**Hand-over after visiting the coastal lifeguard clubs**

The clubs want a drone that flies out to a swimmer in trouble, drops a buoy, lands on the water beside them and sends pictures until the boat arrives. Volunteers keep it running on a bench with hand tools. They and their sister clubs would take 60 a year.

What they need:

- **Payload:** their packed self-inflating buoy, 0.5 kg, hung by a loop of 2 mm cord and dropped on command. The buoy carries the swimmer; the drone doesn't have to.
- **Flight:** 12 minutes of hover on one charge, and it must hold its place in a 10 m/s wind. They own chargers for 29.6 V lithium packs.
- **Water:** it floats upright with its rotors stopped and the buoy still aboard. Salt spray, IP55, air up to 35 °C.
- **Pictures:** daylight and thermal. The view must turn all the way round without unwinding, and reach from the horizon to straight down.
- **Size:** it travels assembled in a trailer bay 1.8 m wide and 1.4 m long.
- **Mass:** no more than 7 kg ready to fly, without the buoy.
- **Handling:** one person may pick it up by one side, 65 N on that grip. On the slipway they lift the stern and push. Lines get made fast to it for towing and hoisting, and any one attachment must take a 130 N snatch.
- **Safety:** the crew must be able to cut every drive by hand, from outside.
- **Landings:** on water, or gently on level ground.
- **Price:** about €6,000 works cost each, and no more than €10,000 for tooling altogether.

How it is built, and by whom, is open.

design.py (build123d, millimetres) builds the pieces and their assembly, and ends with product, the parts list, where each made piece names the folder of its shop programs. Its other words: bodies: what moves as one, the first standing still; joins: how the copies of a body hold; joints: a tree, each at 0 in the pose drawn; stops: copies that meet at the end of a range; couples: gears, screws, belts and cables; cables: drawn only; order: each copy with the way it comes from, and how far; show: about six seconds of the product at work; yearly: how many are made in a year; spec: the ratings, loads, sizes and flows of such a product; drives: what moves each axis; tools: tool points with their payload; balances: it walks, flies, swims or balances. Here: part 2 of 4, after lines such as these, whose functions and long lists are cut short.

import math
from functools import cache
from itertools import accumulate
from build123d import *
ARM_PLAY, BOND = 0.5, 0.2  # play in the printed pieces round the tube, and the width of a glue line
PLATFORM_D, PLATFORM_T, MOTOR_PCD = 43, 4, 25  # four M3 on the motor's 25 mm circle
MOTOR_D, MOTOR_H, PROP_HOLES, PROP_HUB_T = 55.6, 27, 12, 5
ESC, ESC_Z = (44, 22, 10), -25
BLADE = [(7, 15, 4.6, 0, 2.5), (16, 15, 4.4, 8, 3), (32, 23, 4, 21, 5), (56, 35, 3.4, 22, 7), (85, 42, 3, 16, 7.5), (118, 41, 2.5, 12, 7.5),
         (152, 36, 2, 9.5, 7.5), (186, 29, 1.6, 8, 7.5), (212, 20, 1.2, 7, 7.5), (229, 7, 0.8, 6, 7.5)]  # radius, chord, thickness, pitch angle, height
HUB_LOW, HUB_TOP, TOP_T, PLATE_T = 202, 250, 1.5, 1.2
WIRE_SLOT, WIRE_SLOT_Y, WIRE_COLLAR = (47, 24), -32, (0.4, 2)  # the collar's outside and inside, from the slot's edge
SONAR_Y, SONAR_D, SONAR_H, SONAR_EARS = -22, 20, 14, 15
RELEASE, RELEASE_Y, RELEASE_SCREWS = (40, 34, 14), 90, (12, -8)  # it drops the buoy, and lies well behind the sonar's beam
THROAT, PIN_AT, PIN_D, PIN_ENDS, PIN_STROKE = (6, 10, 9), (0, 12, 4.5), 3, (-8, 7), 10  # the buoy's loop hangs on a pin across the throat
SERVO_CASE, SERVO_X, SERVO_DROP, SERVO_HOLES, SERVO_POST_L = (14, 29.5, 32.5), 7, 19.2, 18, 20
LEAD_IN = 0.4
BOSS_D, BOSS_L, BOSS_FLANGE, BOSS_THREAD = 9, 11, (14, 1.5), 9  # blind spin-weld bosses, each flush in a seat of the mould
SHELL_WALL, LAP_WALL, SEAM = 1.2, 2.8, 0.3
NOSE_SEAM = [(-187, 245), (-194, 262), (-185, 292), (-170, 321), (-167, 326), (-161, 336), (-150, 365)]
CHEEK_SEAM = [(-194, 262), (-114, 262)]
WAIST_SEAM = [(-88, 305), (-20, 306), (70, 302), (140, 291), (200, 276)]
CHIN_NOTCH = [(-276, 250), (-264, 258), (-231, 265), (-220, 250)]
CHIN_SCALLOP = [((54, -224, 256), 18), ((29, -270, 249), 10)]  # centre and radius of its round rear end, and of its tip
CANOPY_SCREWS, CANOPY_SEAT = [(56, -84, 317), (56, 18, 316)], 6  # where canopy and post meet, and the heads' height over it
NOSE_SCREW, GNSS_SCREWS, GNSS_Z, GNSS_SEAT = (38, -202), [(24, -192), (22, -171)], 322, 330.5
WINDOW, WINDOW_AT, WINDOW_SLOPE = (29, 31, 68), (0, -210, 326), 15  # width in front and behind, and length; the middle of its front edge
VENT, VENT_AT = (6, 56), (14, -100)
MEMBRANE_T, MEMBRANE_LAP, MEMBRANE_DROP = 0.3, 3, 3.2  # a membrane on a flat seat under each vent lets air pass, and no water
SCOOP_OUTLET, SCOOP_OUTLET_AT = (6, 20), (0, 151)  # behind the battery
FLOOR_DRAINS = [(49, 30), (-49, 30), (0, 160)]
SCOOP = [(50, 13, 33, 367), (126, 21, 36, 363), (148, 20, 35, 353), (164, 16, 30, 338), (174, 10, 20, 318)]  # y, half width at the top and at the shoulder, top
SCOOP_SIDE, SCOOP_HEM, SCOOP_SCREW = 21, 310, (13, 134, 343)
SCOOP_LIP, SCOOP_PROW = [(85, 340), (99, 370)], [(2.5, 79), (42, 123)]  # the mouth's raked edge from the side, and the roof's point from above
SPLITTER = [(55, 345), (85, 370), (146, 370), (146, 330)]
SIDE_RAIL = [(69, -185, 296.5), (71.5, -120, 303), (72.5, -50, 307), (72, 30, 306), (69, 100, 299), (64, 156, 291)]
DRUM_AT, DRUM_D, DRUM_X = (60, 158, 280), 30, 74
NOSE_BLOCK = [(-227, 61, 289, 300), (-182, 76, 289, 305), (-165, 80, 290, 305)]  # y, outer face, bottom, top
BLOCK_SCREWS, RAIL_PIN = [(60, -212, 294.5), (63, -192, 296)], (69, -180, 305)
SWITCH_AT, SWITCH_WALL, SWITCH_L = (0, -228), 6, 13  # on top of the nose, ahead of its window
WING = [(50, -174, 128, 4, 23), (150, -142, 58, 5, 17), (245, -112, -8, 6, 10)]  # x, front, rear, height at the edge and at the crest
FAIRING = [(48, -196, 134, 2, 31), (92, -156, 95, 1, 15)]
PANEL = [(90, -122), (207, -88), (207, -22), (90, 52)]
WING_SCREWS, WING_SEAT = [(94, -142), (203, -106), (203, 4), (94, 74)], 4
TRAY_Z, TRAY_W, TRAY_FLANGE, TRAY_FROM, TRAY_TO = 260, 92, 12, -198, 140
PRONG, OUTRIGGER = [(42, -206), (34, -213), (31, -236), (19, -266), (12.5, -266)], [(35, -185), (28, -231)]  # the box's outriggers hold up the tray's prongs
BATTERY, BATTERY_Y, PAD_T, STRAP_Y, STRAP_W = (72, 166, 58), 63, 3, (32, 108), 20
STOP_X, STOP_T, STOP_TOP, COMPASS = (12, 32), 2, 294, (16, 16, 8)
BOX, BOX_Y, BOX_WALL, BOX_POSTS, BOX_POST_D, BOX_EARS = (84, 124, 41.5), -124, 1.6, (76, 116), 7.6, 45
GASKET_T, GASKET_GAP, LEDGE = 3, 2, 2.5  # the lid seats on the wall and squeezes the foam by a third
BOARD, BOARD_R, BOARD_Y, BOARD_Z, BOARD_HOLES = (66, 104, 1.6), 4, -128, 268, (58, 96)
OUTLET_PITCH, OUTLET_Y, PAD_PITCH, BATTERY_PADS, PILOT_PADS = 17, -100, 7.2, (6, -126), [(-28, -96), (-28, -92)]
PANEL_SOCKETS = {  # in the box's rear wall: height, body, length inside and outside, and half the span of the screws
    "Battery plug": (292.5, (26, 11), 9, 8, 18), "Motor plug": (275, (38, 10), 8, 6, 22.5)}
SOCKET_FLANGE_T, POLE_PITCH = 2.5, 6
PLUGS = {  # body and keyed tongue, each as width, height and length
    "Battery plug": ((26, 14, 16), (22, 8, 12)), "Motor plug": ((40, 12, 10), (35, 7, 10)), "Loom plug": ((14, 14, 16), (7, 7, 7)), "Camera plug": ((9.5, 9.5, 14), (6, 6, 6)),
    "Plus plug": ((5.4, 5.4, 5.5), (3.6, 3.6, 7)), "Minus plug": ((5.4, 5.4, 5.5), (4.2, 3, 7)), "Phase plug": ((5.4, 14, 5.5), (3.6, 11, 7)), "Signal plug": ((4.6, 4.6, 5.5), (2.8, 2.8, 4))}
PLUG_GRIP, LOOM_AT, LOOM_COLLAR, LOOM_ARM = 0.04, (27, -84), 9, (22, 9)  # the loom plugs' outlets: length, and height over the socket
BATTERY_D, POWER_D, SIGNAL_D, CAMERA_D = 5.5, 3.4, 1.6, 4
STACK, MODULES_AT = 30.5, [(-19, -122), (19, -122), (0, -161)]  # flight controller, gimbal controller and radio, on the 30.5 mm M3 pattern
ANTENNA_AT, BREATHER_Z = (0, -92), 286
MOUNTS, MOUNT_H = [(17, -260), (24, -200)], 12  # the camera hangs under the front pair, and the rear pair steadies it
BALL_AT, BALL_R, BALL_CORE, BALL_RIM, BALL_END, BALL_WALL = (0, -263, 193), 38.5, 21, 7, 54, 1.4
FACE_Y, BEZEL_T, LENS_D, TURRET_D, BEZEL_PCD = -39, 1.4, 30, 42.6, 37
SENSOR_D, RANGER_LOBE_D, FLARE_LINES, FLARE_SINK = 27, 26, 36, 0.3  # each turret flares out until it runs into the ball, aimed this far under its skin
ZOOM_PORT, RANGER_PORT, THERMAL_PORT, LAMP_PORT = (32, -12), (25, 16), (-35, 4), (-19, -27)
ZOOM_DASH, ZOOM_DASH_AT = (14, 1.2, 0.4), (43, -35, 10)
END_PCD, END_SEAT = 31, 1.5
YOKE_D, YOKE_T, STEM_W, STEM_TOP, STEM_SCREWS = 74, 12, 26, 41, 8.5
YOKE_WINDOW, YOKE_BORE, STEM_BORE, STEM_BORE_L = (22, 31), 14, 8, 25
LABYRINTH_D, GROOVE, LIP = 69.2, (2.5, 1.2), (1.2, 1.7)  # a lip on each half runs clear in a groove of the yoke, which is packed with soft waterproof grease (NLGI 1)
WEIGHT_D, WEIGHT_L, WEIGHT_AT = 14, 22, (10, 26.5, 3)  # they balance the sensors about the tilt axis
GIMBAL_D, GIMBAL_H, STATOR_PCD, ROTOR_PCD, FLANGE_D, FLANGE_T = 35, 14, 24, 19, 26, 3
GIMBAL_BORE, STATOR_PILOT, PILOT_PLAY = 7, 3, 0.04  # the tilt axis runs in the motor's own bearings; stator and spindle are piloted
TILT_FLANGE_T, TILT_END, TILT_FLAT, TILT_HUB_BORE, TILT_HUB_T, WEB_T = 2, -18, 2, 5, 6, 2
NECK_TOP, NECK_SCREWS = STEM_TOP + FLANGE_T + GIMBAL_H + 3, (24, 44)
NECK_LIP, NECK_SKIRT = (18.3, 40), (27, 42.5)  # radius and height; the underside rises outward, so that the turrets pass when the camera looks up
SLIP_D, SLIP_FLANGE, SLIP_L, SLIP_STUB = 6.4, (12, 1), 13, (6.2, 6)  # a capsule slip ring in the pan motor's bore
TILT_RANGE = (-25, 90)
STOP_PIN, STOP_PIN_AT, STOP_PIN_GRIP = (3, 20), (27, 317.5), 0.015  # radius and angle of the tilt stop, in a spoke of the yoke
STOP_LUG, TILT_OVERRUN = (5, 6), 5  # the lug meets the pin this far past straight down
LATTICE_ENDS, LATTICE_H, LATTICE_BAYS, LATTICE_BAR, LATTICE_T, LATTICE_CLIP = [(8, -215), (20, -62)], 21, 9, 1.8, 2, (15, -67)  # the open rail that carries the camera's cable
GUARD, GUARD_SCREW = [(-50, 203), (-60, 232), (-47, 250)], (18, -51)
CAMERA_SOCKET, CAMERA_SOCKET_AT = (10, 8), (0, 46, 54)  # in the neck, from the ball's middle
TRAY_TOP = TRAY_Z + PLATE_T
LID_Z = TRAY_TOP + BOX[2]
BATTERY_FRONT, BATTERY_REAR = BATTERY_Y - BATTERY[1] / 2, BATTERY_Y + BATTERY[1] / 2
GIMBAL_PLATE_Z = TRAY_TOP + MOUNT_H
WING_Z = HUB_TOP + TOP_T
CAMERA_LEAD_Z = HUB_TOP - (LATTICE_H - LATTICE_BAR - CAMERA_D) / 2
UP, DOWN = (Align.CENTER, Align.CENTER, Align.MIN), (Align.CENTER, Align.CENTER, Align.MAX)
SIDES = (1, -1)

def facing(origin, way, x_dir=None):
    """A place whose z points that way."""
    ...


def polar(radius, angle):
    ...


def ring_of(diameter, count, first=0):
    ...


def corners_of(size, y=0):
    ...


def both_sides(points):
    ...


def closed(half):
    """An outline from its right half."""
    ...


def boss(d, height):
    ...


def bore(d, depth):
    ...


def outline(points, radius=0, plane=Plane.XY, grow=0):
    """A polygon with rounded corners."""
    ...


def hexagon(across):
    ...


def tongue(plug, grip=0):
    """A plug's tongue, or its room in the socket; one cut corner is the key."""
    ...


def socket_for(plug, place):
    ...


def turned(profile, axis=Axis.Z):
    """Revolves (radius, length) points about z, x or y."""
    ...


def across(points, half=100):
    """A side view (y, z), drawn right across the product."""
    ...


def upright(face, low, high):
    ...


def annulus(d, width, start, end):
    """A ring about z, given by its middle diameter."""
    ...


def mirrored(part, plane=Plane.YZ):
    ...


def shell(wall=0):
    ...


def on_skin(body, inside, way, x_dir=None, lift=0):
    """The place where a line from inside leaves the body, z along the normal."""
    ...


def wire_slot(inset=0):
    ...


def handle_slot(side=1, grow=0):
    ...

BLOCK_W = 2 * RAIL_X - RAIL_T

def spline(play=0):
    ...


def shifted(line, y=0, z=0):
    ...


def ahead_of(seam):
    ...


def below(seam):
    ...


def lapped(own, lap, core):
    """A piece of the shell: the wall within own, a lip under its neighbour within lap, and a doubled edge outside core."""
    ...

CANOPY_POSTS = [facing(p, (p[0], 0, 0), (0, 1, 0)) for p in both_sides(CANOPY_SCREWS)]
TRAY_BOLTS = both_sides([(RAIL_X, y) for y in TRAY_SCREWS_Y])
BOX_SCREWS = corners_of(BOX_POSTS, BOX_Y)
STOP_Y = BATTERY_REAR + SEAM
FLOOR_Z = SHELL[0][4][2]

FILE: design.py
def make_lower_shell():
    seam, behind = CHEEK_SEAM + WAIST_SEAM, ahead_of(shifted(NOSE_SEAM, SEAM))
    start = WAIST_SEAM[0][0]
    with BuildPart() as tub:
        lap = across([(start + 5, 280), (start + 5, WAIST_SEAM[0][1] + 5), *shifted(WAIST_SEAM[1:], z=5), (200, 266), (140, 270)])
        core = below([(start - 6, 330), (start - 5, 300), *shifted(WAIST_SEAM, z=-5)])
        add(lapped(below(seam) - behind, lap, core))
        for x, y, z in CANOPY_SCREWS:  # ribbed posts with inserts for the canopy
            rib = [(y - 1, 250), (y + 1, 250), (y + 1, z - 14), (y - 1, z - 14)]
            add((across(rib) & shell(SHELL_WALL / 2)) - across([(y - 2, 240), (y + 2, 240), (y + 2, z), (y - 2, z)], x - 7))
            with Locations(*both_sides([(x - 3.5, y, z + 4.5)])):
                Box(7, 8, 30, align=DOWN)
        with Locations(*CANOPY_POSTS):
            bore(3.5, 7)
        with Locations(*[(x, y, WING_Z) for x, y in TRAY_BOLTS]):  # posts between the hub and the tray
            boss(10, TRAY_Z - WING_Z)
        with Locations(*[(x, y, FLOOR_Z - 0.5) for x, y in BOX_SCREWS]):
            boss(8, TRAY_Z - FLOOR_Z + 0.5)
        with Locations(*[(x, y, TRAY_Z) for x, y in TRAY_BOLTS + BOX_SCREWS]):
            bore(3.4, 10)
        collar = across([(-60, HUB_TOP + 0.3), (-60, TRAY_TOP + 0.5), (WIRE_SLOT_Y, TRAY_TOP + 0.5), (BATTERY_FRONT - 4, TRAY_TOP + 10), (0, TRAY_TOP + 10), (0, HUB_TOP + 0.3)])
        add(upright(wire_slot(WIRE_COLLAR[0]), HUB_TOP, LID_Z) & collar)  # it keeps the wires off the edges of plate and tray, and its back stops the battery
        add(upright(wire_slot(WIRE_COLLAR[1]), HUB_TOP, LID_Z), mode=Mode.SUBTRACT)
        for side in SIDES:  # ribbed stops behind the battery
            with Locations((side * sum(STOP_X) / 2, STOP_Y + STOP_T / 2, FLOOR_Z + SHELL_WALL / 2)):
                Box(STOP_X[1] - STOP_X[0], STOP_T, STOP_TOP - FLOOR_Z, align=UP)
            add(Pos(side * (STOP_X[0] + STOP_T / 2), 0, 0) * across([(STOP_Y + 1, FLOOR_Z + SHELL_WALL / 2), (STOP_Y + 10, FLOOR_Z + SHELL_WALL / 2), (STOP_Y + 1, STOP_TOP)], STOP_T / 2))
        with Locations(*[(x, y, FLOOR_Z + 2) for x, y in FLOOR_DRAINS]):
            bore(5, 3)
        with Locations(*[facing(p, (p[0], 0, 0)) for p in both_sides([DRUM_AT])]):
            Cylinder(4, 14, align=DOWN)
            bore(2.3, 14)
    return tub.part


def vent_places():
    """The two vents and the scoop's outlet: each one's slot, and where it lies on the crown."""
    vents = [(VENT, on_skin(shell(), (x, y, 300), (0, 0, 1), (0, 1, 0))) for x, y in both_sides([VENT_AT])]
    return [*vents, (SCOOP_OUTLET, on_skin(shell(), (*SCOOP_OUTLET_AT, 300), (0, 0, 1), (1, 0, 0)))]


def vent_slot(size, grow=0):
    with BuildSketch() as slot:
        SlotOverall(size[1] + 2 * grow, size[0] + 2 * grow)
    return slot.face()


WINDOW_PLACE = Pos(*WINDOW_AT) * Rot(WINDOW_SLOPE, 0, 0)


def window_slab(low, high, grow=0):
    """The window's U, between two levels over its face."""
    front, rear, length = WINDOW
    with BuildSketch() as sketch:
        add(outline(closed([(front / 2 + grow, -grow), (rear / 2 + grow, length + grow)])))
        fillet(sketch.vertices().group_by(Axis.Y)[0], 9 + grow)
        fillet(sketch.vertices().group_by(Axis.Y)[-1], max(2 + grow, 1))
    return WINDOW_PLACE * upright(sketch.face(), low, high)


def make_canopy():
    seam = shifted(CHEEK_SEAM, z=SEAM) + shifted(WAIST_SEAM, -SEAM, SEAM)
    x, y, top = SCOOP_SCREW
    with BuildPart() as canopy:
        add(shell() - ahead_of(shifted(NOSE_SEAM, SEAM)) - below(seam))
        add(shell(SHELL_WALL), mode=Mode.SUBTRACT)
        add([(post * Solid.make_cylinder(4, 15)) & shell(SHELL_WALL / 2) for post in CANOPY_POSTS])
        with Locations(*[post * Pos(0, 0, CANOPY_SEAT) for post in CANOPY_POSTS]):
            bore(2.9, CANOPY_SEAT)
            Cylinder(2.6, 8, align=UP, mode=Mode.SUBTRACT)
        add(window_slab(-10, 10, SEAM), mode=Mode.SUBTRACT)
        for size, place in vent_places():
            add((place * upright(vent_slot(size, MEMBRANE_LAP), -MEMBRANE_DROP, 1)) & shell(SHELL_WALL / 2))
            add(place * upright(vent_slot(size), -MEMBRANE_DROP - 1, 1), mode=Mode.SUBTRACT)
        with Locations(*both_sides([(x, y, top)])):  # seats for the scoop
            Cylinder(4, 9, align=DOWN)
            bore(3.2, 9)
    return canopy.part


def chin_scallop(side, grow=0):
    """A drop that lies along the chin's edge, round behind and tapering toward the front."""
    (rear, big), (tip, small) = [(Vector(side * x, y, z), r + grow) for (x, y, z), r in CHIN_SCALLOP]
    length = (tip - rear).length
    shoulder = polar(big, math.degrees(math.asin((big - small) / length)))
    with BuildPart() as drop:
        with BuildSketch(Plane.XZ):
            with BuildLine():
                ThreePointArc((0, -big), polar(big, -45), shoulder)
                Polyline(shoulder, (small, length), (0, length), (0, -big))
            make_face()
        revolve(axis=Axis.Z)
    return facing(rear, tip - rear, (tip - rear).cross(Vector(0, 0, -side))) * drop.part


def switch_place():
    """The arming switch's seat, which stands just proud of the crown."""
    return on_skin(shell(), (*SWITCH_AT, 300), (0, 0, 1), (1, 0, 0), 0.5)


def make_nose():
    with BuildPart() as nose:
        crown = shifted(NOSE_SEAM[4:], 1, 2)  # a lip under the canopy's front edge
        core = ahead_of([(220, 250), (220, 300)]) - across([*shifted(crown, -6), *shifted(crown[::-1], 8)])
        add(lapped(ahead_of(NOSE_SEAM), across([*shifted(crown, -5), *shifted(crown[::-1], 5)]), core))
        bed = -SHELL_WALL - BOND / 2
        add([window_slab(bed - 1.8, 5, SEAM + SHELL_WALL) & shell(SHELL_WALL / 2) & ahead_of(shifted(NOSE_SEAM, -1)), window_slab(bed - 1.8, bed)])  # the window's bed runs on into a notch of the canopy
        add([window_slab(bed, 10, SEAM), window_slab(-10, 0, -3)], mode=Mode.SUBTRACT)
        for side in SIDES:
            add(chin_scallop(side, SHELL_WALL) & shell(SHELL_WALL / 2))
            add(chin_scallop(side), mode=Mode.SUBTRACT)
        add(across(CHIN_NOTCH), mode=Mode.SUBTRACT)
        add(upright(outline(closed([(8, -270), (14, -255), (14, -180)])), 250, 262), mode=Mode.SUBTRACT)  # way for the camera's neck
        with Locations(*both_sides([(*NOSE_SCREW, TRAY_Z)])):
            Cylinder(4, TRAY_Z - FLOOR_Z + 0.5, align=DOWN)
            bore(3.4, 8)
        add([(Pos(x, y, GNSS_Z) * Solid.make_cylinder(4.3, 25)) & shell(SHELL_WALL / 2) for x, y in both_sides(GNSS_SCREWS)])
        with Locations(*[(x, y, GNSS_SEAT) for x, y in both_sides(GNSS_SCREWS)]):
            bore(3.4, 10)
            Cylinder(3.1, 15, align=UP, mode=Mode.SUBTRACT)
        with Locations(*[facing(p, (p[0], 0, 0)) for p in both_sides(BLOCK_SCREWS)]):
            Cylinder(3, 8, align=DOWN)
            bore(1.7, 8)
        with Locations(switch_place()):  # arming switch
            Cylinder(7, SWITCH_WALL, align=DOWN)
            bore(8.4, SWITCH_WALL)
    return nose.part


def make_nose_window():
    with BuildPart() as window:
        add(window_slab(-SHELL_WALL, 0))
    return window.part


def scoop_body(wall=0):
    sections = []
    for k, (y, top, shoulder, z) in enumerate(SCOOP):
        y -= wall if k in (0, len(SCOOP) - 1) else 0
        half = [(top - wall, z - 2 * SCOOP_SIDE - wall), (shoulder - wall, z - SCOOP_SIDE - wall * (0.3 + k / 4)), (top - wall * 0.6, z - wall * (1 + k / 4))]
        sections.append(outline(closed(half), 4 - wall, Plane.XZ.offset(-y)).outer_wire())
    return Solid.make_loft(sections)


def make_scoop():
    with BuildPart() as scoop:
        add(scoop_body())
        add(scoop_body(2), mode=Mode.SUBTRACT)
        beside_prow = upright(outline(closed([*SCOOP_PROW, (SCOOP_PROW[1][0], 0)])), SCOOP_HEM, 380)
        add(across([*SCOOP_LIP, *shifted(SCOOP_LIP[::-1], -60)]) & beside_prow, mode=Mode.SUBTRACT)
        add(across(SPLITTER, 1.5) & scoop_body(1))
        add([(Pos(*p) * Solid.make_cylinder(4, 25)) & scoop_body(1) for p in both_sides([SCOOP_SCREW])])
        split(bisect_by=Plane.XY.offset(SCOOP_HEM))
        add(shell(-SEAM), mode=Mode.SUBTRACT)
        with Locations(*[facing(p, (0, 0, -1)) for p in both_sides([SCOOP_SCREW])]):
            bore(2.3, 10)
    return scoop.part


RAIL_SEAT = RAIL_PIN[2] - 1.6


@cache
def make_side_rail_left():
    x, y, z = DRUM_AT
    with BuildPart() as rail:
        loft([outline([(a + u, c + v) for u, v in closed([(3, -4.5), (3, 4.5)])], 2.4, Plane.XZ.offset(-b)) for a, b, c in SIDE_RAIL])
        with BuildPart() as drum:
            with Locations(facing((DRUM_X, y, z), (1, 0, 0))):
                Cylinder(DRUM_D / 2, 36, align=DOWN)
            fillet(drum.faces().sort_by(Axis.X)[-1].edges(), 3)
        with Locations((*RAIL_PIN[:2], RAIL_SEAT)):  # seat for the nose block's upper screw
            Cylinder(2.5, 5, align=DOWN)
            bore(1.7, 9)
        with Locations((DRUM_X - 7, y, WING_Z)):
            boss(7, 16)
        add(shell(-SEAM), mode=Mode.SUBTRACT)
        add(across([(y - 20, z + 8), (y + 20, z - 2), (y + 20, z + 20), (y - 20, z + 20)], x - 1), mode=Mode.SUBTRACT)  # the canopy passes here
        with Locations(facing(DRUM_AT, (1, 0, 0))):
            bore(DRUM_D - 4, 30)
            add(annulus(DRUM_D / 2 + 3, DRUM_D / 2 - 7, 0, DRUM_X - x - 2), mode=Mode.SUBTRACT)  # hollow round the screw's boss
            with Locations((0, 0, 4)):
                bore(3.2, 5)
                Cylinder(3.2, 20, align=UP, mode=Mode.SUBTRACT)
    return rail.part


def make_side_rail_right():
    return mirrored(make_side_rail_left())


@cache
def make_nose_block_left():
    with BuildPart() as block:
        loft([outline([(45, low), (x, low), (x, high), (45, high)], 1.5, Plane.XZ.offset(-y)) for y, x, low, high in NOSE_BLOCK], ruled=True)
        add(shell(-SEAM), mode=Mode.SUBTRACT)
        x, y, _ = SIDE_RAIL[0]
        with Locations((x + 4.3, y - 0.5, RAIL_SEAT)):  # it clasps the end of the side rail
            Box(30, 30, 11.8, align=(Align.MAX, Align.MIN, Align.MAX), mode=Mode.SUBTRACT)
        add(across([*shifted(NOSE_SEAM[1:4], -SEAM), (y + 30, NOSE_SEAM[3][1]), (y + 30, NOSE_SEAM[1][1])], x - 4.5), mode=Mode.SUBTRACT)  # the canopy passes here
        with Locations(RAIL_PIN):
            bore(2.5, 3)
        with Locations(*[facing(p, (1, 0, 0)) for p in BLOCK_SCREWS]):
            bore(6.6, 10)
            with Locations((0, 0, 2)):
                bore(2.5, 3)
                Cylinder(2.4, 20, align=UP, mode=Mode.SUBTRACT)
    return block.part


def make_nose_block_right():
    return mirrored(make_nose_block_left())


def deck_loft(rows, wall=0):
    """A cambered slab on the upper plate; with wall, the room under it."""
    sections = []
    for k, (x, front, rear, edge, crest) in enumerate(rows):
        x, front, rear = x - wall * (k in (0, len(rows) - 1)), front + wall, rear - wall
        top = [Vector(x, front + (rear - front) * s, WING_Z + edge + (crest - edge) * h - wall) for s, h in ((0, 0), (0.15, 0.58), (0.45, 1), (0.78, 0.7), (1, 0))]
        sides = Wire.make_polygon([top[-1], (x, rear, WING_Z - 4 - wall), (x, front, WING_Z - 4 - wall), top[0]], close=False)
        sections.append(Wire([Edge.make_spline(top, parameters=[0, 0.15, 0.45, 0.78, 1]), *sides.edges()]))
    return Solid.make_loft(sections)


def panel_prism(grow=0):
    return upright(outline(PANEL, 7, grow=grow), WING_Z - 10, WING_Z + 40)


def handle_prism(grow=0):
    return upright(handle_slot(grow=grow), WING_Z - 10, WING_Z + 40)


@cache
def make_side_deck_left():
    with BuildPart() as deck:
        add(deck_loft(WING))
        add(deck_loft(FAIRING))
        room = deck_loft(WING, SHELL_WALL).fuse(deck_loft(FAIRING, SHELL_WALL)).cut(handle_prism(SHELL_WALL), panel_prism(2) - deck_loft(WING, 2.8))
        add(room.cut(*[Solid.make_cylinder(4.6, 50, Plane((x, y, WING_Z - 10))) for x, y in WING_SCREWS]), mode=Mode.SUBTRACT)
        split(bisect_by=Plane.XY.offset(WING_Z))
        add(panel_prism(SEAM) - deck_loft(WING, 1.3), mode=Mode.SUBTRACT)
        add([panel_prism(-3), handle_prism()], mode=Mode.SUBTRACT)
        with Locations(*[(x, y, WING_Z + WING_SEAT) for x, y in WING_SCREWS]):
            bore(3.4, 10)
            Cylinder(3.2, 30, align=UP, mode=Mode.SUBTRACT)
        add(shell(-SEAM), mode=Mode.SUBTRACT)
        add(upright(outline([(0, -220), (53, -220), (57, -120), (58, -20), (57, 70), (52, 140), (0, 140)]), WING_Z - 1, FLOOR_Z + 3), mode=Mode.SUBTRACT)
    return deck.part


def make_side_deck_right():
    return mirrored(make_side_deck_left())


@cache
def make_deck_panel_left():
    with BuildPart() as panel:
        add(deck_loft(WING) & panel_prism())
        add(deck_loft(WING, 1.2), mode=Mode.SUBTRACT)
    return panel.part


def make_deck_panel_right():
    return mirrored(make_deck_panel_left())


# Equipment inside the shell

STRAP_X = BATTERY[0] / 2 + 0.6
TRAY_BEND = PLATE_T


def tray_floor(half_width):
    """The tray's floor, or its blank when half_width takes in the flanges."""
    with BuildSketch() as floor:
        add(outline(closed([(PRONG[0][0], TRAY_FROM + 10), *PRONG, (PRONG[-1][0], TRAY_FROM - 1)])[::-1], 3))
        with Locations((0, (TRAY_FROM + TRAY_TO) / 2)):
            Rectangle(2 * half_width, TRAY_TO - TRAY_FROM)
        add(wire_slot(), mode=Mode.SUBTRACT)
        with Locations((0, BOX_Y)):
            RectangleRounded(62, 104, 10, mode=Mode.SUBTRACT)
        with Locations((0, BATTERY_Y - 36), (0, BATTERY_Y + 36)):
            RectangleRounded(38, 62, 8, mode=Mode.SUBTRACT)
        with Locations(*both_sides([(STRAP_X, y) for y in STRAP_Y])):
            SlotOverall(STRAP_W + 4, 3, rotation=90, mode=Mode.SUBTRACT)
        with Locations(*TRAY_BOLTS, *BOX_SCREWS, *both_sides([*MOUNTS, OUTRIGGER[1]])):
            Circle(3.4 / 2, mode=Mode.SUBTRACT)
        with Locations(*both_sides([NOSE_SCREW])):
            Circle(4.2 / 2, mode=Mode.SUBTRACT)  # M3 clinch nuts
    return floor.face()


def make_tray():
    web = TRAY_W / 2 - TRAY_BEND - PLATE_T
    with BuildPart() as tray:
        extrude(tray_floor(web), PLATE_T, dir=(0, 0, 1))
        with BuildSketch(Plane.XZ.offset(-TRAY_FROM)):
            with Locations((web, TRAY_BEND + PLATE_T)):
                Circle(TRAY_BEND + PLATE_T)
                Circle(TRAY_BEND, mode=Mode.SUBTRACT)
                Rectangle(10, 10, align=(Align.MIN, Align.MAX), mode=Mode.INTERSECT)
            with Locations((TRAY_W / 2, TRAY_BEND + PLATE_T)):
                Rectangle(PLATE_T, TRAY_FLANGE - TRAY_BEND - PLATE_T, align=(Align.MAX, Align.MIN))
            mirror(about=Plane.YZ)
        extrude(amount=TRAY_FROM - TRAY_TO)
    return tray.part


def make_battery_pad():
    with BuildPart() as pad:
        with BuildSketch():
            RectangleRounded(BATTERY[0] - 2, BATTERY[1] - 46, 4)
            RectangleRounded(38, BATTERY[1] - 66, 6, mode=Mode.SUBTRACT)
        extrude(amount=PAD_T)
    return pad.part


BOX_REAR = BOX_Y + BOX[1] / 2
PADS_X = [k * OUTLET_PITCH + pole * PAD_PITCH / 2 for k in (1, -1, 0) for pole in SIDES]  # minus and plus of the left, the right and the tail motor
POLES_X = [(2 * k + pole / 2) * POLE_PITCH for k in (1, -1, 0) for pole in SIDES]
LID_SCREWS = [*corners_of(BOX_POSTS), *both_sides([(BOX_EARS, 0)])]


def box_room(inset=0):
    """The room between the box's walls and corner posts, from above."""
    with BuildSketch() as room:
        Rectangle(BOX[0] - 2 * (BOX_WALL + inset), BOX[1] - 2 * (BOX_WALL + inset))
        with Locations(*corners_of(BOX_POSTS)):
            Circle(BOX_POST_D / 2 + inset, mode=Mode.SUBTRACT)
    return room.face()


def make_electronics_box():
    with BuildPart() as box:
        with BuildSketch():
            RectangleRounded(BOX[0], BOX[1], 4)
        extrude(amount=BOX[2])
        with Locations(*both_sides([(BOX_EARS, 0, BOX[2])])):
            Cylinder(BOX_POST_D / 2, 11, align=DOWN)
        ledge = BOX[2] - GASKET_GAP
        add([upright(box_room(), BOX_WALL, ledge - 2), upright(box_room(LEDGE), BOX_WALL, ledge), upright(box_room(), ledge, BOX[2])], mode=Mode.SUBTRACT)
        for side in SIDES:
            root, tip = [Vector(side * x, y - BOX_Y) for x, y in OUTRIGGER]
            rib = outline([(0, 0), ((tip - root).length, 0), ((tip - root).length, 9.5), (0, 30)], plane=Plane(root, tip - root, (tip - root).cross(Vector(0, 0, 1))))
            extrude(rib, BOX_WALL / 2, both=True)
            with Locations(tip):
                boss(BOX_POST_D, 9.5)
                with Locations(Rot(180, 0, 0)):
                    bore(2.3, 9.5)
        with Locations(*corners_of(BOARD_HOLES, BOARD_Y - BOX_Y)):
            boss(6, BOARD_Z - TRAY_TOP)
            with Locations((0, 0, BOARD_Z - TRAY_TOP)):
                bore(1.7, 5.5)
        with Locations(*[facing((x, y, 0), (0, 0, -1)) for x, y in corners_of(BOX_POSTS)], *[Location((x, y, BOX[2])) for x, y in LID_SCREWS]):
            bore(2.3, 9)
        for z, (width, height), _, _, screws in PANEL_SOCKETS.values():
            with Locations(*[facing(p, (0, 1, 0)) for p in both_sides([(screws, BOX[1] / 2, z - TRAY_TOP)])]):
                Cylinder(3, 9.5, align=DOWN)
                bore(2.3, 8)
            with Locations((0, BOX[1] / 2, z - TRAY_TOP)):
                Box(width + 0.6, 12, height + 0.6, mode=Mode.SUBTRACT)
        with Locations(facing((0, -BOX[1] / 2, BREATHER_Z - TRAY_TOP), (0, -1, 0))):  # M6 membrane vent: the barometer's static port
            bore(6.3, BOX_WALL)
    return box.part


def make_box_gasket():
    with BuildPart() as gasket:
        extrude(box_room(0.2), GASKET_T, dir=(0, 0, 1))
        extrude(box_room(LEDGE), GASKET_T, dir=(0, 0, 1), mode=Mode.SUBTRACT)
    return gasket.part


MODULE_SCREWS = [(x + u, y + v) for x, y in MODULES_AT for u, v in corners_of((STACK, STACK))]


def make_box_lid():
    """It carries the modules and spreads their heat."""
    with BuildPart() as lid:
        with BuildSketch():
            RectangleRounded(BOX[0] + 2, BOX[1] + 2, 5)
            SlotCenterToCenter(2 * BOX_EARS, 9)
        extrude(amount=PLATE_T)
        with Locations(*LID_SCREWS):
            Hole(3.4 / 2)
        with Locations(*[(x, y - BOX_Y) for x, y in MODULE_SCREWS]):
            Hole(3.2 / 2)
        with Locations((ANTENNA_AT[0], ANTENNA_AT[1] - BOX_Y)):
            Hole(6.4 / 2)
        with Locations(*both_sides(shifted([LOOM_AT], 0, -BOX_Y))):
            Hole(12.2 / 2)  # M12 panel sockets
    return lid.part


def make_power_board():
    with BuildPart() as board:
        with BuildSketch():
            RectangleRounded(BOARD[0], BOARD[1], BOARD_R)
        extrude(amount=BOARD[2])
        with Locations(*corners_of(BOARD_HOLES)):
            Hole(2.7 / 2)
        with Locations(*[(x, OUTLET_Y - BOARD_Y) for x in PADS_X]):
            Hole(3 / 2)
        with Locations(*both_sides([(BATTERY_PADS[0], BATTERY_PADS[1] - BOARD_Y)])):
            Hole(4.4 / 2)
    return board.part


# Camera

def make_gimbal_plate():
    """It floats on four rubber mounts and carries the neck."""
    with BuildPart() as plate:
        with BuildSketch():
            add(outline(closed([(MOUNTS[0][0] + 5, MOUNTS[0][1] - 6), (MOUNTS[1][0] + 6, MOUNTS[1][1] + 6)]), 6))
            with Locations((0, -204), (0, -255)):
                SlotOverall(20, 11, mode=Mode.SUBTRACT)
        extrude(amount=PLATE_T)
        with Locations(*both_sides(MOUNTS), *[(0, BALL_AT[1] + y) for y in NECK_SCREWS]):
            Hole(3.4 / 2)
    return plate.part


def make_neck():
    """Its origin is the middle of the ball."""
    top, roof, pad = NECK_TOP, NECK_TOP - 3, GIMBAL_PLATE_Z - BALL_AT[2]
    (lip_r, lip), (skirt_r, skirt), (_, back, duct) = NECK_LIP, NECK_SKIRT, CAMERA_SOCKET_AT
    inner = back - CAMERA_SOCKET[1]
    with BuildPart() as neck:
        with BuildSketch(Plane.XZ):
            with BuildLine():
                Polyline((19, top), (0, top), (0, lip), NECK_LIP, NECK_SKIRT)
                ThreePointArc(NECK_SKIRT, (24.8, 52), (19, top))
            make_face()
        revolve(axis=Axis.Z)
        with PolarLocations(0, 10, 18):
            add(Solid.extrude(outline([(20, skirt + 0.5), (skirt_r + 1.2, skirt + 0.5), (26, 52.5), (21.8, 59), (20, 59)], plane=Plane.XZ.offset(-1.5)), (0, -3, 0)))
        add(across([(18, skirt + 1), (24, skirt + 1), (back, duct - 7), (back, duct + 8), (back + 4, duct + 12), (back + 4, pad), (18, pad)], 10))
        add(across([(-5.5, top - 1), (-5, top + 5), (0, top + 8), (19, top + 11), (19, top - 1)], 5.5))
        with Locations(facing(CAMERA_SOCKET_AT, (0, 1, 0))):
            bore(CAMERA_SOCKET[0] + BOND, CAMERA_SOCKET[1] + 1)
        revolve(outline([(0, lip), NECK_LIP, (lip_r, lip + 1.6), (skirt_r - 2, skirt + 1), (23, 51.5), (18.6, roof), (0, roof)], plane=Plane.XZ), Axis.Z, mode=Mode.SUBTRACT)
        add(across([(27, duct - 6), (inner, duct - 6), (inner, duct + 8), (back - 2, duct + 8), (back, pad - 10), (20, pad - 10), (20, top), (27, top - 6)], 8), mode=Mode.SUBTRACT)  # cable way
        add(across([(-3.5, roof - 1), (-3.5, top + 4), (0.5, top + 6.5), (21, top + 9), (21, top), (17, roof - 1)], 3.7), mode=Mode.SUBTRACT)
        with Locations((0, 0, roof + SLIP_FLANGE[1] + BOND)):
            bore(SLIP_FLANGE[0] + 2 * BOND, 2)
        with Locations(*[(x, y, top) for x, y in ring_of(STATOR_PCD, 4, 45)]):
            bore(2.8, 4)
            bore(5.2, 1)
        with Locations(*[(0, y, pad) for y in NECK_SCREWS]):
            bore(2.3, 11)
    return neck.part

def make_cable_rail():
    """An open girder from the hub to the neck, which it doesn't touch: two latticed webs, and crossed braces that the camera's cable is tied to."""
    front, rear = [Vector(x, y, HUB_TOP - LATTICE_H / 2) for x, y in LATTICE_ENDS]
    run, half = rear - front, LATTICE_H / 2
    bay, chord = run.length / LATTICE_BAYS, half - LATTICE_BAR / 2
    knots = [front + run * (k + 0.5) / LATTICE_BAYS for k in range(LATTICE_BAYS)]
    with BuildPart() as rail:
        with BuildSketch(Plane(front, run, run.cross(Vector(0, 0, 1)))):
            add(outline([(-2, half), (bay - 2, -half), (run.length, -half), (run.length, half)], 1))
            for row in SIDES:
                for k in range(3, 2 * LATTICE_BAYS - 1):
                    base, apex = (row * chord, 0) if k % 2 else (0, row * chord)
                    add(outline([((k - 1) * bay / 2, base), ((k + 1) * bay / 2, base), (k * bay / 2, apex)], grow=-LATTICE_BAR / 2), mode=Mode.SUBTRACT)
        extrude(amount=LATTICE_T / 2, both=True)
        with BuildSketch(Plane.XY.offset(front.Z)):
            for a, b in zip(knots[::2], knots[2::2]):
                SlotCenterPoint(((a.X - b.X) / 2, (a.Y + b.Y) / 2), (a.X, a.Y), LATTICE_BAR)
            with Locations((0, knots[0].Y + 3)):
                Rectangle(2 * knots[0].X, 8)
        extrude(amount=LATTICE_BAR / 2, both=True)
        with Locations((LATTICE_CLIP[0] + 1, LATTICE_CLIP[1], HUB_TOP)):
            Box(10, 7, half + 2, align=DOWN)
        with Locations((*LATTICE_CLIP, HUB_TOP)):
            bore(2.3, 9)
        mirror(about=Plane.YZ)
    return rail.part


def make_spray_guard():
    """A thin bent plate between the keel rails that keeps spray off the wires in the hub."""
    with BuildPart() as guard:
        add(across([*GUARD, *shifted(GUARD[::-1], 1.5)], (BLOCK_W - 1) / 2))
        with Locations(*both_sides([(*GUARD_SCREW, HUB_TOP)])):
            Cylinder(3.5, 14, align=DOWN)
            bore(2.3, 9)
        with BuildSketch(Plane.XZ):  # a notch for the camera's cable
            with Locations((0, HUB_TOP)):
                SlotCenterToCenter(2 * (HUB_TOP - CAMERA_LEAD_Z), 2 * CAMERA_D, rotation=90)
        extrude(amount=70, mode=Mode.SUBTRACT)
    return guard.part


def make_pan_flange():
    with BuildPart() as flange:
        boss(FLANGE_D, FLANGE_T)
        Hole(STEM_BORE / 2)
        with Locations(*ring_of(ROTOR_PCD, 2)):
            Hole(2.8 / 2)
        with Locations(*[(0, side * STEM_SCREWS, FLANGE_T) for side in SIDES]):
            CounterSinkHole(3.4 / 2, 6.8 / 2, counter_sink_angle=90)
    return flange.part


def make_yoke():
    """Drawn flat about the tilt axis, the stem toward +y, the motor's pocket toward +z."""
    inner, outer = YOKE_WINDOW
    with BuildPart() as yoke:
        with BuildSketch() as sketch:
            Circle(YOKE_D / 2)
            Rectangle(STEM_W, STEM_TOP, align=(Align.CENTER, Align.MIN))
            fillet([v for v in sketch.vertices() if 30 < v.Y < STEM_TOP - 1], 5.5)
            with Locations((0, (inner + outer) / 2)):
                RectangleRounded(26, outer - inner, 3.2, mode=Mode.SUBTRACT)
            for start in (146, 241, 336):
                SlotArc(Edge.make_circle((inner + outer) / 2 + 0.5, Plane.XY, start, start + 58), outer - inner + 1, mode=Mode.SUBTRACT)
        extrude(amount=YOKE_T / 2, both=True)
        Cylinder((GIMBAL_D + PILOT_PLAY) / 2, YOKE_T, align=UP, mode=Mode.SUBTRACT)
        with Locations((0, 0, YOKE_T / 2)):
            bore(GIMBAL_D + 2, YOKE_T / 2 - STATOR_PILOT)
        with Locations((0, 0, STATOR_PILOT)):
            Cone(GIMBAL_D / 2, GIMBAL_D / 2 + LEAD_IN, LEAD_IN, align=DOWN, mode=Mode.SUBTRACT)
        for side in SIDES:
            add(annulus(LABYRINTH_D, GROOVE[0], side * YOKE_T / 2, side * (YOKE_T / 2 - GROOVE[1])), mode=Mode.SUBTRACT)
        Hole(YOKE_BORE / 2)
        with Locations(polar(*STOP_PIN_AT)):
            Hole((STOP_PIN[0] - STOP_PIN_GRIP) / 2)
        with Locations(*ring_of(STATOR_PCD, 4, 45)):
            Hole(2.8 / 2)
        with Locations(facing((0, STEM_TOP, 0), (0, 1, 0), (1, 0, 0))):
            bore(STEM_BORE, STEM_BORE_L)
            with Locations(facing((0, 0, -STEM_BORE_L), (0, 0, -1))):
                Cone(STEM_BORE / 2, 0, 2.4, align=UP, mode=Mode.SUBTRACT)
            with Locations(*both_sides([(STEM_SCREWS, 0)])):
                bore(3, STEM_TOP - outer)
    return yoke.part


WEB_X = GIMBAL_H + TILT_FLANGE_T  # each half's web lies this far from the ball's middle
TILT_SHOULDER, TILT_PILOT_R, TILT_SEAT_R = TILT_HUB_T - WEB_X, (GIMBAL_BORE - PILOT_PLAY) / 2, (TILT_HUB_BORE - PILOT_PLAY / 2) / 2
TILT_SHAFT = [(0, TILT_END), (TILT_SEAT_R - LEAD_IN, TILT_END), (TILT_SEAT_R, TILT_END + LEAD_IN), (TILT_SEAT_R, TILT_SHOULDER), (TILT_PILOT_R - LEAD_IN, TILT_SHOULDER),
              (TILT_PILOT_R, TILT_SHOULDER + LEAD_IN), (TILT_PILOT_R, GIMBAL_H), (FLANGE_D / 2, GIMBAL_H), (FLANGE_D / 2, WEB_X), (0, WEB_X)]
TILT_FLAT_L = TILT_SHOULDER - TILT_END - 1
HUB_HOLES = ring_of(ROTOR_PCD, 4, 45)


def make_tilt_spindle():
    """It ties the two halves of the ball together through the motor."""
    with BuildPart() as spindle:
        turned(TILT_SHAFT)
        with Locations((TILT_FLAT + 2, 0, TILT_END)):
            Box(4, 8, TILT_FLAT_L, align=UP, mode=Mode.SUBTRACT)
        with Locations(*ring_of(ROTOR_PCD, 4)):
            Hole(2.8 / 2)
    return spindle.part


def make_tilt_hub():
    """A set screw locks it on the spindle's flat."""
    with BuildPart() as hub:
        boss(FLANGE_D, TILT_HUB_T)
        Hole(TILT_HUB_BORE / 2)
        with Locations(*HUB_HOLES):
            Hole(2.5 / 2)
        with Locations(facing((FLANGE_D / 2, 0, TILT_HUB_T / 2), (1, 0, 0))):
            bore(3, FLANGE_D / 2)
    return hub.part


def make_balance_weight():
    with BuildPart() as weight:
        boss(WEIGHT_D, WEIGHT_L)
    return weight.part


FACE = Plane.XZ.offset(-FACE_Y)
ZOOM_SCREWS = [*[(ZOOM_PORT[0] + u, ZOOM_PORT[1] + v) for u, v in (polar(BEZEL_PCD / 2, a) for a in (10, 62, 165, 215, 268, 318))],
               *[(RANGER_PORT[0] + u, RANGER_PORT[1] + v) for u, v in (polar(10, a) for a in (20, 125, 200))]]
THERMAL_SCREWS = [(THERMAL_PORT[0] + u, THERMAL_PORT[1] + v) for u, v in ring_of(BEZEL_PCD, 7, 90)]
END_SCREWS = ring_of(END_PCD, 6, 30)
SENSOR_L, PANE_T = 21, 1.5


def zoom_turret(grow=0):
    """Two circles and their common tangents."""
    big, small, span = TURRET_D / 2 + grow, RANGER_LOBE_D / 2 + grow, math.dist(ZOOM_PORT, RANGER_PORT)
    heading = math.degrees(math.atan2(RANGER_PORT[1] - ZOOM_PORT[1], RANGER_PORT[0] - ZOOM_PORT[0]))
    spread = math.degrees(math.acos((big - small) / span))
    with BuildSketch() as turret:
        with BuildLine():
            low = CenterArc(ZOOM_PORT, big, heading + spread, 360 - 2 * spread)
            high = CenterArc(RANGER_PORT, small, heading - spread, 2 * spread)
            Line(low @ 1, high @ 0)
            Line(high @ 1, low @ 0)
        make_face()
    return FACE * turret.face()


def thermal_turret(grow=0):
    with BuildSketch() as turret:
        with Locations(THERMAL_PORT):
            Circle(TURRET_D / 2 + grow)
    return FACE * turret.face()


def capsule(side, wall, start):
    with BuildSketch() as section:
        with Locations((side * BALL_CORE, 0)):
            Circle(BALL_R - wall)
        with Locations((side * BALL_CORE / 2, 0)):
            Rectangle(BALL_CORE, 2 * (BALL_R - wall))
        add(outline([(side * start, 0), (side * 70, 0), (side * 70, 50), (side * start, 50)]), mode=Mode.INTERSECT)
    return Solid.revolve(section.face(), 360, Axis.X)


def flare(side, turret, wall=0):
    """A turret's flank: straight lines from the rim of its face to where they touch the ball; with wall, the room inside."""
    centre, r, rim = Vector(side * BALL_CORE, 0, 0), BALL_R - FLARE_SINK - wall, turret(-wall).outer_wire()
    face, foot = [rim.position_at(k / FLARE_LINES) for k in range(FLARE_LINES)], []
    for point in face:
        out = Vector(point.X, 0, point.Z) - centre
        ahead, beside = polar(r, math.degrees(math.atan2(out.length, -FACE_Y) + math.acos(r / (point - centre).length)))
        foot.append(centre + out.normalized() * beside - Vector(0, ahead, 0))
    root = [(Vector(p.X, 0, p.Z) + centre) / 2 for p in foot]
    flank = Solid.make_loft([Wire([Edge.make_spline(ring, periodic=True, parameters=list(range(FLARE_LINES + 1)))]) for ring in (face, foot, root)], ruled=True)
    return flank - across(closed([(60, -60), (60, 60)]), BALL_RIM + 2.5)


def ball_half(side, turret, main, small, small_d, screws, web_holes):
    """What both halves share: the shell, its turret, two sensor pockets, a web, the weight's pocket and the seat of the end cap."""
    back, web_x = (0, 1, 0), side * WEB_X
    with BuildPart() as half:
        add(capsule(side, 0, BALL_RIM))
        add(flare(side, turret))
        room = capsule(side, BALL_WALL, BALL_RIM + 2).fuse(flare(side, turret, BALL_WALL))
        add(room.cut(Solid.extrude(turret(0.3), (0, 7, 0)), Solid.make_cylinder(25, 20, Plane((side * (BALL_END - 5), 0, 0), z_dir=(side, 0, 0)))), mode=Mode.SUBTRACT)
        with Locations(facing((side * (BALL_RIM + 3), 0, 0), (side, 0, 0))):
            bore(LABYRINTH_D - LIP[0], 4)
        add(Rot(0, 90, 0) * annulus(LABYRINTH_D, LIP[0], side * (BALL_RIM - LIP[1]), side * BALL_RIM))
        mouth = (side * WEIGHT_AT[0], *WEIGHT_AT[1:])
        add(Solid.make_cylinder(WEIGHT_D / 2 + 1.6, WEIGHT_L + 1.5, Plane(mouth, z_dir=(side, 0, 0))) & capsule(side, BALL_WALL / 2, BALL_RIM))
        with Locations(facing(mouth, (-side, 0, 0))):
            bore(WEIGHT_D + 2 * BOND, WEIGHT_L)
        with BuildSketch(Plane.YZ.offset(web_x)):
            Circle(BALL_R - 1)
            with Locations((0, -6)):
                Rectangle(100, 50, align=(Align.CENTER, Align.MIN), mode=Mode.SUBTRACT)
            Circle(FLANGE_D / 2)
        extrude(amount=side * WEB_T)
        with Locations(*[facing((web_x, y, z), (-side, 0, 0)) for y, z in web_holes]):
            bore(2.8, WEB_T)
        for (x, z), d, wall in ((main, SENSOR_D, 1.4), (small, small_d, 4 if side < 0 else 1.4)):
            with Locations(facing((x, FACE_Y, z), back)):
                boss(d + 2 * wall, SENSOR_L + 3)
            with Locations(facing((x, FACE_Y, z), (0, -1, 0))):
                bore(d + 2 * BOND, SENSOR_L + PANE_T)
                bore(d - 2.5, SENSOR_L + 4)
        with Locations(facing((main[0], FACE_Y, main[1]), (0, -1, 0))):
            bore(LENS_D + 2 + 2 * BOND, PANE_T)
        with Locations(*[facing((x, FACE_Y, z), (0, -1, 0)) for x, z in screws]):
            bore(1.7, 5.8)
        with Locations(facing((side * BALL_END, 0, 0), (side, 0, 0), (0, 1, 0))):
            Cylinder(21, 10, align=UP, mode=Mode.SUBTRACT)
            bore(END_PCD - 6, 7)
            with Locations(*END_SCREWS):
                bore(1.3, 4.2)
    return half.part


def make_zoom_shell():
    """The yoke's stop pin meets a lug on its web when it looks down, and the weight's pocket when it looks up."""
    length, width, depth = ZOOM_DASH
    radius, angle = STOP_PIN_AT
    touch = 2 * math.degrees(math.asin((STOP_PIN[0] + STOP_LUG[0]) / (4 * radius)))
    with BuildPart() as half:
        add(ball_half(1, zoom_turret, ZOOM_PORT, RANGER_PORT, 12, ZOOM_SCREWS, ring_of(ROTOR_PCD, 4)))
        with Locations(facing((WEB_X, *polar(radius, angle - TILT_RANGE[1] - TILT_OVERRUN - touch)), (-1, 0, 0))):
            boss(*STOP_LUG)
        with BuildSketch(Plane(on_skin(half.part, ZOOM_DASH_AT, (2, 0, 1), (-1, 0, 1.7)))):
            SlotOverall(length, width)
        extrude(amount=depth, both=True, mode=Mode.SUBTRACT)
    return half.part


def make_thermal_shell():
    with BuildPart() as half:
        add(ball_half(-1, thermal_turret, THERMAL_PORT, LAMP_PORT, 9, THERMAL_SCREWS, HUB_HOLES))
        with Locations(facing((-WEB_X, 0, 0), (1, 0, 0))):  # the spindle's end centres it
            bore(TILT_HUB_BORE + BOND, WEB_T)
    return half.part


def bezel(turret, ports, screws):
    with BuildPart() as ring:
        extrude(turret(), BEZEL_T, dir=(0, -1, 0))
        fillet(ring.faces().sort_by(Axis.Y)[0].edges(), BEZEL_T / 2)
        for (x, z), d in (*ports, *[(at, 2.4) for at in screws]):
            with Locations(facing((x, FACE_Y, z), (0, 1, 0))):
                bore(d, BEZEL_T)
    return ring.part


def make_zoom_bezel():
    return bezel(zoom_turret, [(ZOOM_PORT, LENS_D), (RANGER_PORT, 11)], ZOOM_SCREWS)


def make_thermal_bezel():
    return bezel(thermal_turret, [(THERMAL_PORT, LENS_D)], THERMAL_SCREWS)


def make_end_cap():
    with BuildPart() as cap:
        with Locations((0, 0, BALL_CORE - BALL_END)):
            Sphere(BALL_R)
        Cylinder(19, 10, align=UP, mode=Mode.INTERSECT)
        with Locations((0, 0, -1.5)):
            boss(END_PCD - 6.6, 1.5)
        with Locations((0, 0, 1.5)):
            bore(END_PCD - 10, 3)
        with Locations(*[(x, y, END_SEAT) for x, y in END_SCREWS]):
            bore(1.9, 2)
            Cylinder(1.9, 4, align=UP, mode=Mode.SUBTRACT)
    return cap.part


# Bought units

def make_motor_stator():
    """5010 outrunner: base, bearing tube and 24 wound teeth; its two sealed bearings are inside."""
    with BuildPart() as stator:
        boss(36, 4.5)
        boss(16, MOTOR_H - 8)
        with Locations((21, 0, 0)):
            Box(10, 10, 4, align=UP)
        with BuildSketch(Plane.XY.offset(6)):
            Circle(17)
            with PolarLocations(20.6, 24):
                Rectangle(8, 3.6)
        extrude(amount=MOTOR_H - 15.5)
        Hole(6.1 / 2)
        with Locations(*[facing((x, y, 0), (0, 0, -1)) for x, y in ring_of(MOTOR_PCD, 4, 45)]):
            bore(3, 5)
    return stator.part


def make_motor_bell():
    r, roof = MOTOR_D / 2, MOTOR_H - 8.5
    with BuildPart() as bell:
        turned([(0, 1), (3, 1), (3, roof + 1), (10, roof + 1), (10, roof + 5), (r - 2.6, roof), (r - 2.6, 5), (r, 5), (r, roof + 1.5),
                (11, MOTOR_H - 0.8), (10, MOTOR_H), (2, MOTOR_H), (2, MOTOR_H + 4), (0, MOTOR_H + 4)])
        with BuildSketch(Plane.XY.offset(roof + 0.1)):
            with PolarLocations(0, 6, 30):
                add(outline([(11.5, 0), (24.5, -9.5), (24.5, 9.5)], 1.5))
        extrude(amount=10, mode=Mode.SUBTRACT)
        with Locations(*both_sides([(PROP_HOLES / 2, 0, MOTOR_H)])):
            bore(3, 6.5)
    return bell.part


@cache
def make_rotor_ccw():
    sections = []
    for r, chord, thick, pitch, z in BLADE:
        top = Edge.make_spline([(chord / 2, 0), (chord * 0.42, thick * 0.4), (chord * 0.15, thick * 0.7), (-chord * 0.2, thick * 0.5), (-chord / 2, 0)], parameters=[0, 1, 2.5, 4.2, 6])
        under = Edge.make_spline([(-chord / 2, 0), (-chord * 0.2, -thick * 0.2), (chord * 0.15, -thick * 0.3), (chord * 0.42, -thick * 0.25), (chord / 2, 0)], parameters=[0, 1.8, 3.5, 5, 6])
        sections.append(Plane.YZ * Pos(0, z, r) * Rot(0, 0, pitch) * Wire([top, under]))
    with BuildPart() as rotor:
        boss(22, PROP_HUB_T)
        with PolarLocations(0, 2):
            add(Solid.make_loft(sections))
        with Locations((0, 0, PROP_HUB_T)):
            Cylinder(10, 5, align=UP, mode=Mode.SUBTRACT)
        split(bisect_by=Plane.XY)
        Hole(4.05 / 2)
        with Locations(*both_sides([(PROP_HOLES / 2, 0)])):
            Hole(3.1 / 2)
    return rotor.part


def make_rotor_cw():
    return mirrored(make_rotor_ccw())


def case(size, radius, holes=(), align=UP, sockets=()):
    """A potted or cased module, with M3 holes in its top, and its sockets."""
    with BuildPart() as module:
        Box(*size, align=align)
        fillet(module.edges().filter_by(Axis.Z), radius)
        for x, y, d in holes:
            with Locations((x, y, size[2] if align == UP else 0)):
                bore(d, 6)
        for plug, place in sockets:
            socket_for(plug, place)
    return module.part


STACK_HOLES = [(x, y, 3) for x, y in corners_of((STACK, STACK))]
MODULE_H, GNSS_H, POLE_Y = 10, 9, 2.9
ESC_SOCKETS = {plug: Pos(x, y, ESC[2]) for plug, x, y in (("Plus plug", -10, POLE_Y), ("Minus plug", -10, -POLE_Y), ("Signal plug", -18.5, 0), ("Phase plug", 18, 0))}
SIGNAL_SOCKETS = {  # each in its unit's own frame
    "Servo case-1": facing((0, -17, -SERVO_CASE[2]), (0, 0, -1)), "Sonar-1": facing((0, -SONAR_D / 2, SONAR_H - 5), (0, -1, 0)), "Release case-1": Pos(-15, -4, RELEASE[2]),
    "Compass-1": facing((-COMPASS[0] / 2, 0, COMPASS[2] / 2), (-1, 0, 0)), "Arming switch-1": facing((0, 0, -SWITCH_L), (0, 0, -1)),
    "Satellite receiver-1": facing((0, 25, -GNSS_H / 2), (0, 1, 0))}


def make_motor_controller():
    return case(ESC, 2, sockets=ESC_SOCKETS.items())


def make_flight_controller():
    return case((36, 36, MODULE_H), 2, STACK_HOLES, DOWN)


def make_gimbal_controller():
    return case((36, 36, MODULE_H), 2, STACK_HOLES, DOWN)


def make_radio():
    return case((60, 36, MODULE_H), 2, STACK_HOLES, DOWN)


def make_antenna():
    with BuildPart() as antenna:
        turned([(0, -10), (3, -10), (3, 0), (4.5, 0), (4.5, 6), (3.5, 8), (3, 25), (2, 26), (0, 26)])
    return antenna.part


GNSS_Y = GNSS_SCREWS[0][1]
GNSS_HOLES = both_sides(shifted(GNSS_SCREWS, 0, -GNSS_Y))


def make_satellite_receiver():
    with BuildPart() as receiver:
        with BuildSketch():
            with Locations((0, 9)):
                RectangleRounded(32, 32, 4)
            for x, y in GNSS_SCREWS:
                with Locations((0, y - GNSS_Y)):
                    SlotCenterToCenter(2 * x, 7)
        extrude(amount=-GNSS_H)
        with Locations(*GNSS_HOLES):
            bore(3, 6)
        socket_for("Signal plug", SIGNAL_SOCKETS["Satellite receiver-1"])
    return receiver.part


def make_compass():
    return case(COMPASS, 2, sockets=[("Signal plug", SIGNAL_SOCKETS["Compass-1"])])


def make_release_case():
    with BuildPart() as release:
        add(case(RELEASE, 3, sockets=[("Signal plug", SIGNAL_SOCKETS["Release case-1"])]))
        with Locations((0, (RELEASE[1] - THROAT[1]) / 2, 0)):
            Box(*THROAT, align=UP, mode=Mode.SUBTRACT)
        with Locations(facing((PIN_ENDS[1], *PIN_AT[1:]), (1, 0, 0))):
            bore(PIN_D + 0.1, PIN_ENDS[1] - PIN_ENDS[0] + PIN_STROKE)
        with Locations(*[facing((x, y, 0), (0, 0, -1)) for x, y in both_sides([RELEASE_SCREWS])]):
            bore(3, 6)
    return release.part


def make_release_pin():
    with BuildPart() as pin:
        boss(PIN_D, PIN_ENDS[1] - PIN_ENDS[0])
        chamfer(pin.faces().sort_by(Axis.Z)[-1].edges(), LEAD_IN)
    return pin.part


def make_sonar():
    with BuildPart() as sonar:
        boss(SONAR_D, SONAR_H)
        with BuildSketch():
            SlotCenterToCenter(2 * SONAR_EARS, 8)
        extrude(amount=6)
        with Locations(*both_sides([(SONAR_EARS, 0)])):
            Hole(3 / 2)
        socket_for("Signal plug", SIGNAL_SOCKETS["Sonar-1"])
    return sonar.part


def make_battery():
    with BuildPart() as battery:
        Box(*BATTERY, align=UP)
        fillet(battery.edges().filter_by(Axis.Y), 3)
    return battery.part


def make_plug(name):
    """Its shoulder lies on z = 0, its tongue below."""
    width, height, length = PLUGS[name][0]
    with BuildPart() as plug:
        with BuildSketch():
            RectangleRounded(width, height, (0.45 if width == height else 0.25) * min(width, height))
        extrude(amount=length)
        add(tongue(name, PLUG_GRIP))
        if name == "Loom plug":
            with Locations(facing((0, 0, LOOM_ARM[1]), (0, 1, 0))):
                boss(width - 1, LOOM_ARM[0])
    return plug.part


def make_panel_socket(plug):
    _, (width, height), inside, outside, screws = PANEL_SOCKETS[plug]
    with BuildPart() as socket:
        with Locations((0, 0, -inside)):
            Box(width, height, inside + outside, align=UP)
        with BuildSketch():
            RectangleRounded(2 * screws + 7, height + 4, 3)
            with Locations(*both_sides([(screws, 0)])):
                Circle(3.2 / 2, mode=Mode.SUBTRACT)
        extrude(amount=SOCKET_FLANGE_T)
        socket_for(plug, Pos(0, 0, outside))
    return socket.part


def make_loom_socket():
    with BuildPart() as socket:
        turned([(0, -11), (6, -11), (6, 0), (8, 0), (8, 3), (6, 3), (6, LOOM_COLLAR), (0, LOOM_COLLAR)])
        socket_for("Loom plug", Pos(0, 0, LOOM_COLLAR))
    return socket.part


def make_camera_socket():
    with BuildPart() as socket:
        Cylinder(CAMERA_SOCKET[0] / 2, CAMERA_SOCKET[1], align=DOWN)
        socket_for("Camera plug", Pos(0, 0, 0))
    return socket.part


def make_breather():
    """Air passes its membrane and four slits under its cap; water does not."""
    with BuildPart() as vent:
        extrude(hexagon(10), 4.5)
        Cylinder(3, 7, align=DOWN)
        with Locations((0, 0, 1.5)):
            bore(3, 8.5)
        with Locations((0, 0, 2.5)):
            with PolarLocations(4.5, 4, 45):
                Box(4, 2, 1, mode=Mode.SUBTRACT)
    return vent.part


def make_strap():
    high = PLATE_T + PAD_T + BATTERY[2]
    with BuildPart() as strap:
        with BuildSketch(Plane.XZ) as loop:
            with Locations((0, high / 2)):
                Rectangle(BATTERY[0] + 2.4, high + 2.4)
                fillet(loop.vertices().group_by(Axis.Y)[-1], 4.2)
                add(outline(closed([(BATTERY[0] / 2, -high / 2), (BATTERY[0] / 2, high / 2 - 1.7), (BATTERY[0] / 2 - 1.7, high / 2)])), mode=Mode.SUBTRACT)
        extrude(amount=STRAP_W / 2, both=True)
    return strap.part


def make_arming_switch():
    with BuildPart() as switch:
        turned([(0, -SWITCH_L), (4, -SWITCH_L), (4, 0), (5.5, 0), (5.5, 1.2), (3, 1.5), (3, 2.5), (0, 2.5)])
        socket_for("Signal plug", SIGNAL_SOCKETS["Arming switch-1"])
    return switch.part


def make_servo_case():
    with BuildPart() as servo:
        with Locations((0, -SERVO_X, 0)):
            Box(*SERVO_CASE, align=DOWN)
            with Locations((0, 0, -3)):
                Box(SERVO_CASE[0], 2 * SERVO_HOLES + 6, 2, align=DOWN)
            with Locations(*[(0, side * SERVO_HOLES, 0) for side in SIDES]):
                bore(3.2, 6)
        bore(8.1, 6)
        socket_for("Signal plug", SIGNAL_SOCKETS["Servo case-1"])
    return servo.part


def make_servo_output():
    with BuildPart() as output:
        turned([(0, -5.8), (4, -5.8), (4, 3.5), (0, 3.5)])
        extrude(outline(spline()), 10.2)
        with Locations((0, 0, 10.2)):
            bore(3, 6.2)
    return output.part


def make_servo_post():
    with BuildPart() as post:
        with BuildSketch():
            RegularPolygon(2.5, 6, major_radius=False, rotation=30)
        extrude(amount=SERVO_POST_L)
        Cylinder(1.5, 6, align=DOWN)
        with Locations((0, 0, SERVO_POST_L)):
            bore(3, 6)
    return post.part


def make_rubber_mount():
    with BuildPart() as mount:
        turned([(1.5, 0), (5, 0), (5, 2), (3.8, MOUNT_H / 2), (5, MOUNT_H - 2), (5, MOUNT_H), (1.5, MOUNT_H), (1.5, MOUNT_H - 4.5), (0, MOUNT_H - 4.5), (0, 4.5), (1.5, 4.5)])
    return mount.part


def make_gimbal_stator():
    """2804 gimbal motor; its windings and encoder are potted, and its two bearings sealed."""
    with BuildPart() as stator:
        boss(GIMBAL_D, 4.5)
        boss(28.5, 9)
        Hole(9.1 / 2)
        with Locations(*[facing((x, y, 0), (0, 0, -1)) for x, y in ring_of(STATOR_PCD, 4, 45)]):
            bore(2.5, 5)
    return stator.part


def make_gimbal_rotor():
    with BuildPart() as rotor:
        turned([(GIMBAL_BORE / 2, 1), (4.5, 1), (4.5, 9.3), (14.7, 9.3), (14.7, 5), (GIMBAL_D / 2, 5), (GIMBAL_D / 2, GIMBAL_H), (GIMBAL_BORE / 2, GIMBAL_H)])
        with Locations(*[(x, y, GIMBAL_H) for x, y in ring_of(ROTOR_PCD, 4)]):
            bore(2.5, 4.7)
    return rotor.part


def make_slip_ring_case():
    """z runs down from the base of the pan motor."""
    with BuildPart() as capsule:
        Cylinder(SLIP_FLANGE[0] / 2, SLIP_FLANGE[1], align=DOWN)
        boss(SLIP_D, SLIP_L)
        with Locations((0, 0, SLIP_L)):
            bore(4.06, SLIP_L - 1)
    return capsule.part


def make_slip_ring_rotor():
    (d, length), start = SLIP_STUB, SLIP_L + 0.2
    with BuildPart() as rotor:
        turned([(0, 1.2), (2, 1.2), (2, start), (d / 2, start), (d / 2, SLIP_L + length - LEAD_IN), (d / 2 - LEAD_IN, SLIP_L + length), (0, SLIP_L + length)])
    return rotor.part


def make_membrane(size):
    with BuildPart() as membrane:
        extrude(vent_slot(size, MEMBRANE_LAP), MEMBRANE_T, dir=(0, 0, -1))
    return membrane.part


def make_sensor(d, length):
    """A camera, range finder or lamp in a round case, its lens at z = 0."""
    r = d / 2
    with BuildPart() as sensor:
        turned([(0, -length), (r, -length), (r, 0), (r * 0.86, 0), (r * 0.62, -r * 0.2), (r * 0.5, -r * 0.2), (r * 0.42, -r * 0.4), (0, -r * 0.4)])
        with Locations((0, 0, -r * 0.6)):
            Sphere(r * 0.4)
    return sensor.part


def make_zoom_camera():
    """Its sealed lens barrel has a flange, which the bezel clamps."""
    with BuildPart() as camera:
        add(make_sensor(SENSOR_D, SENSOR_L + PANE_T))
        with BuildSketch():
            Circle(LENS_D / 2 + 1)
            Circle(SENSOR_D / 2 - 0.5, mode=Mode.SUBTRACT)
        extrude(amount=-PANE_T)
    return camera.part


def make_pane():
    with BuildPart() as pane:
        Cylinder(LENS_D / 2 + 1, PANE_T, align=DOWN)
    return pane.part


def make_float_boss():
    """Its end is closed, so that no screw hole leads into the float."""
    (flange, thick), r = BOSS_FLANGE, (BOSS_D - BOND) / 2
    with BuildPart() as fitting:
        turned([(0, 0), (flange / 2, 0), (flange / 2, -thick), (r, -thick), (r, 1 - BOSS_L), (r - 1, -BOSS_L), (0, -BOSS_L)])
        bore(4, BOSS_THREAD)
    return fitting.part
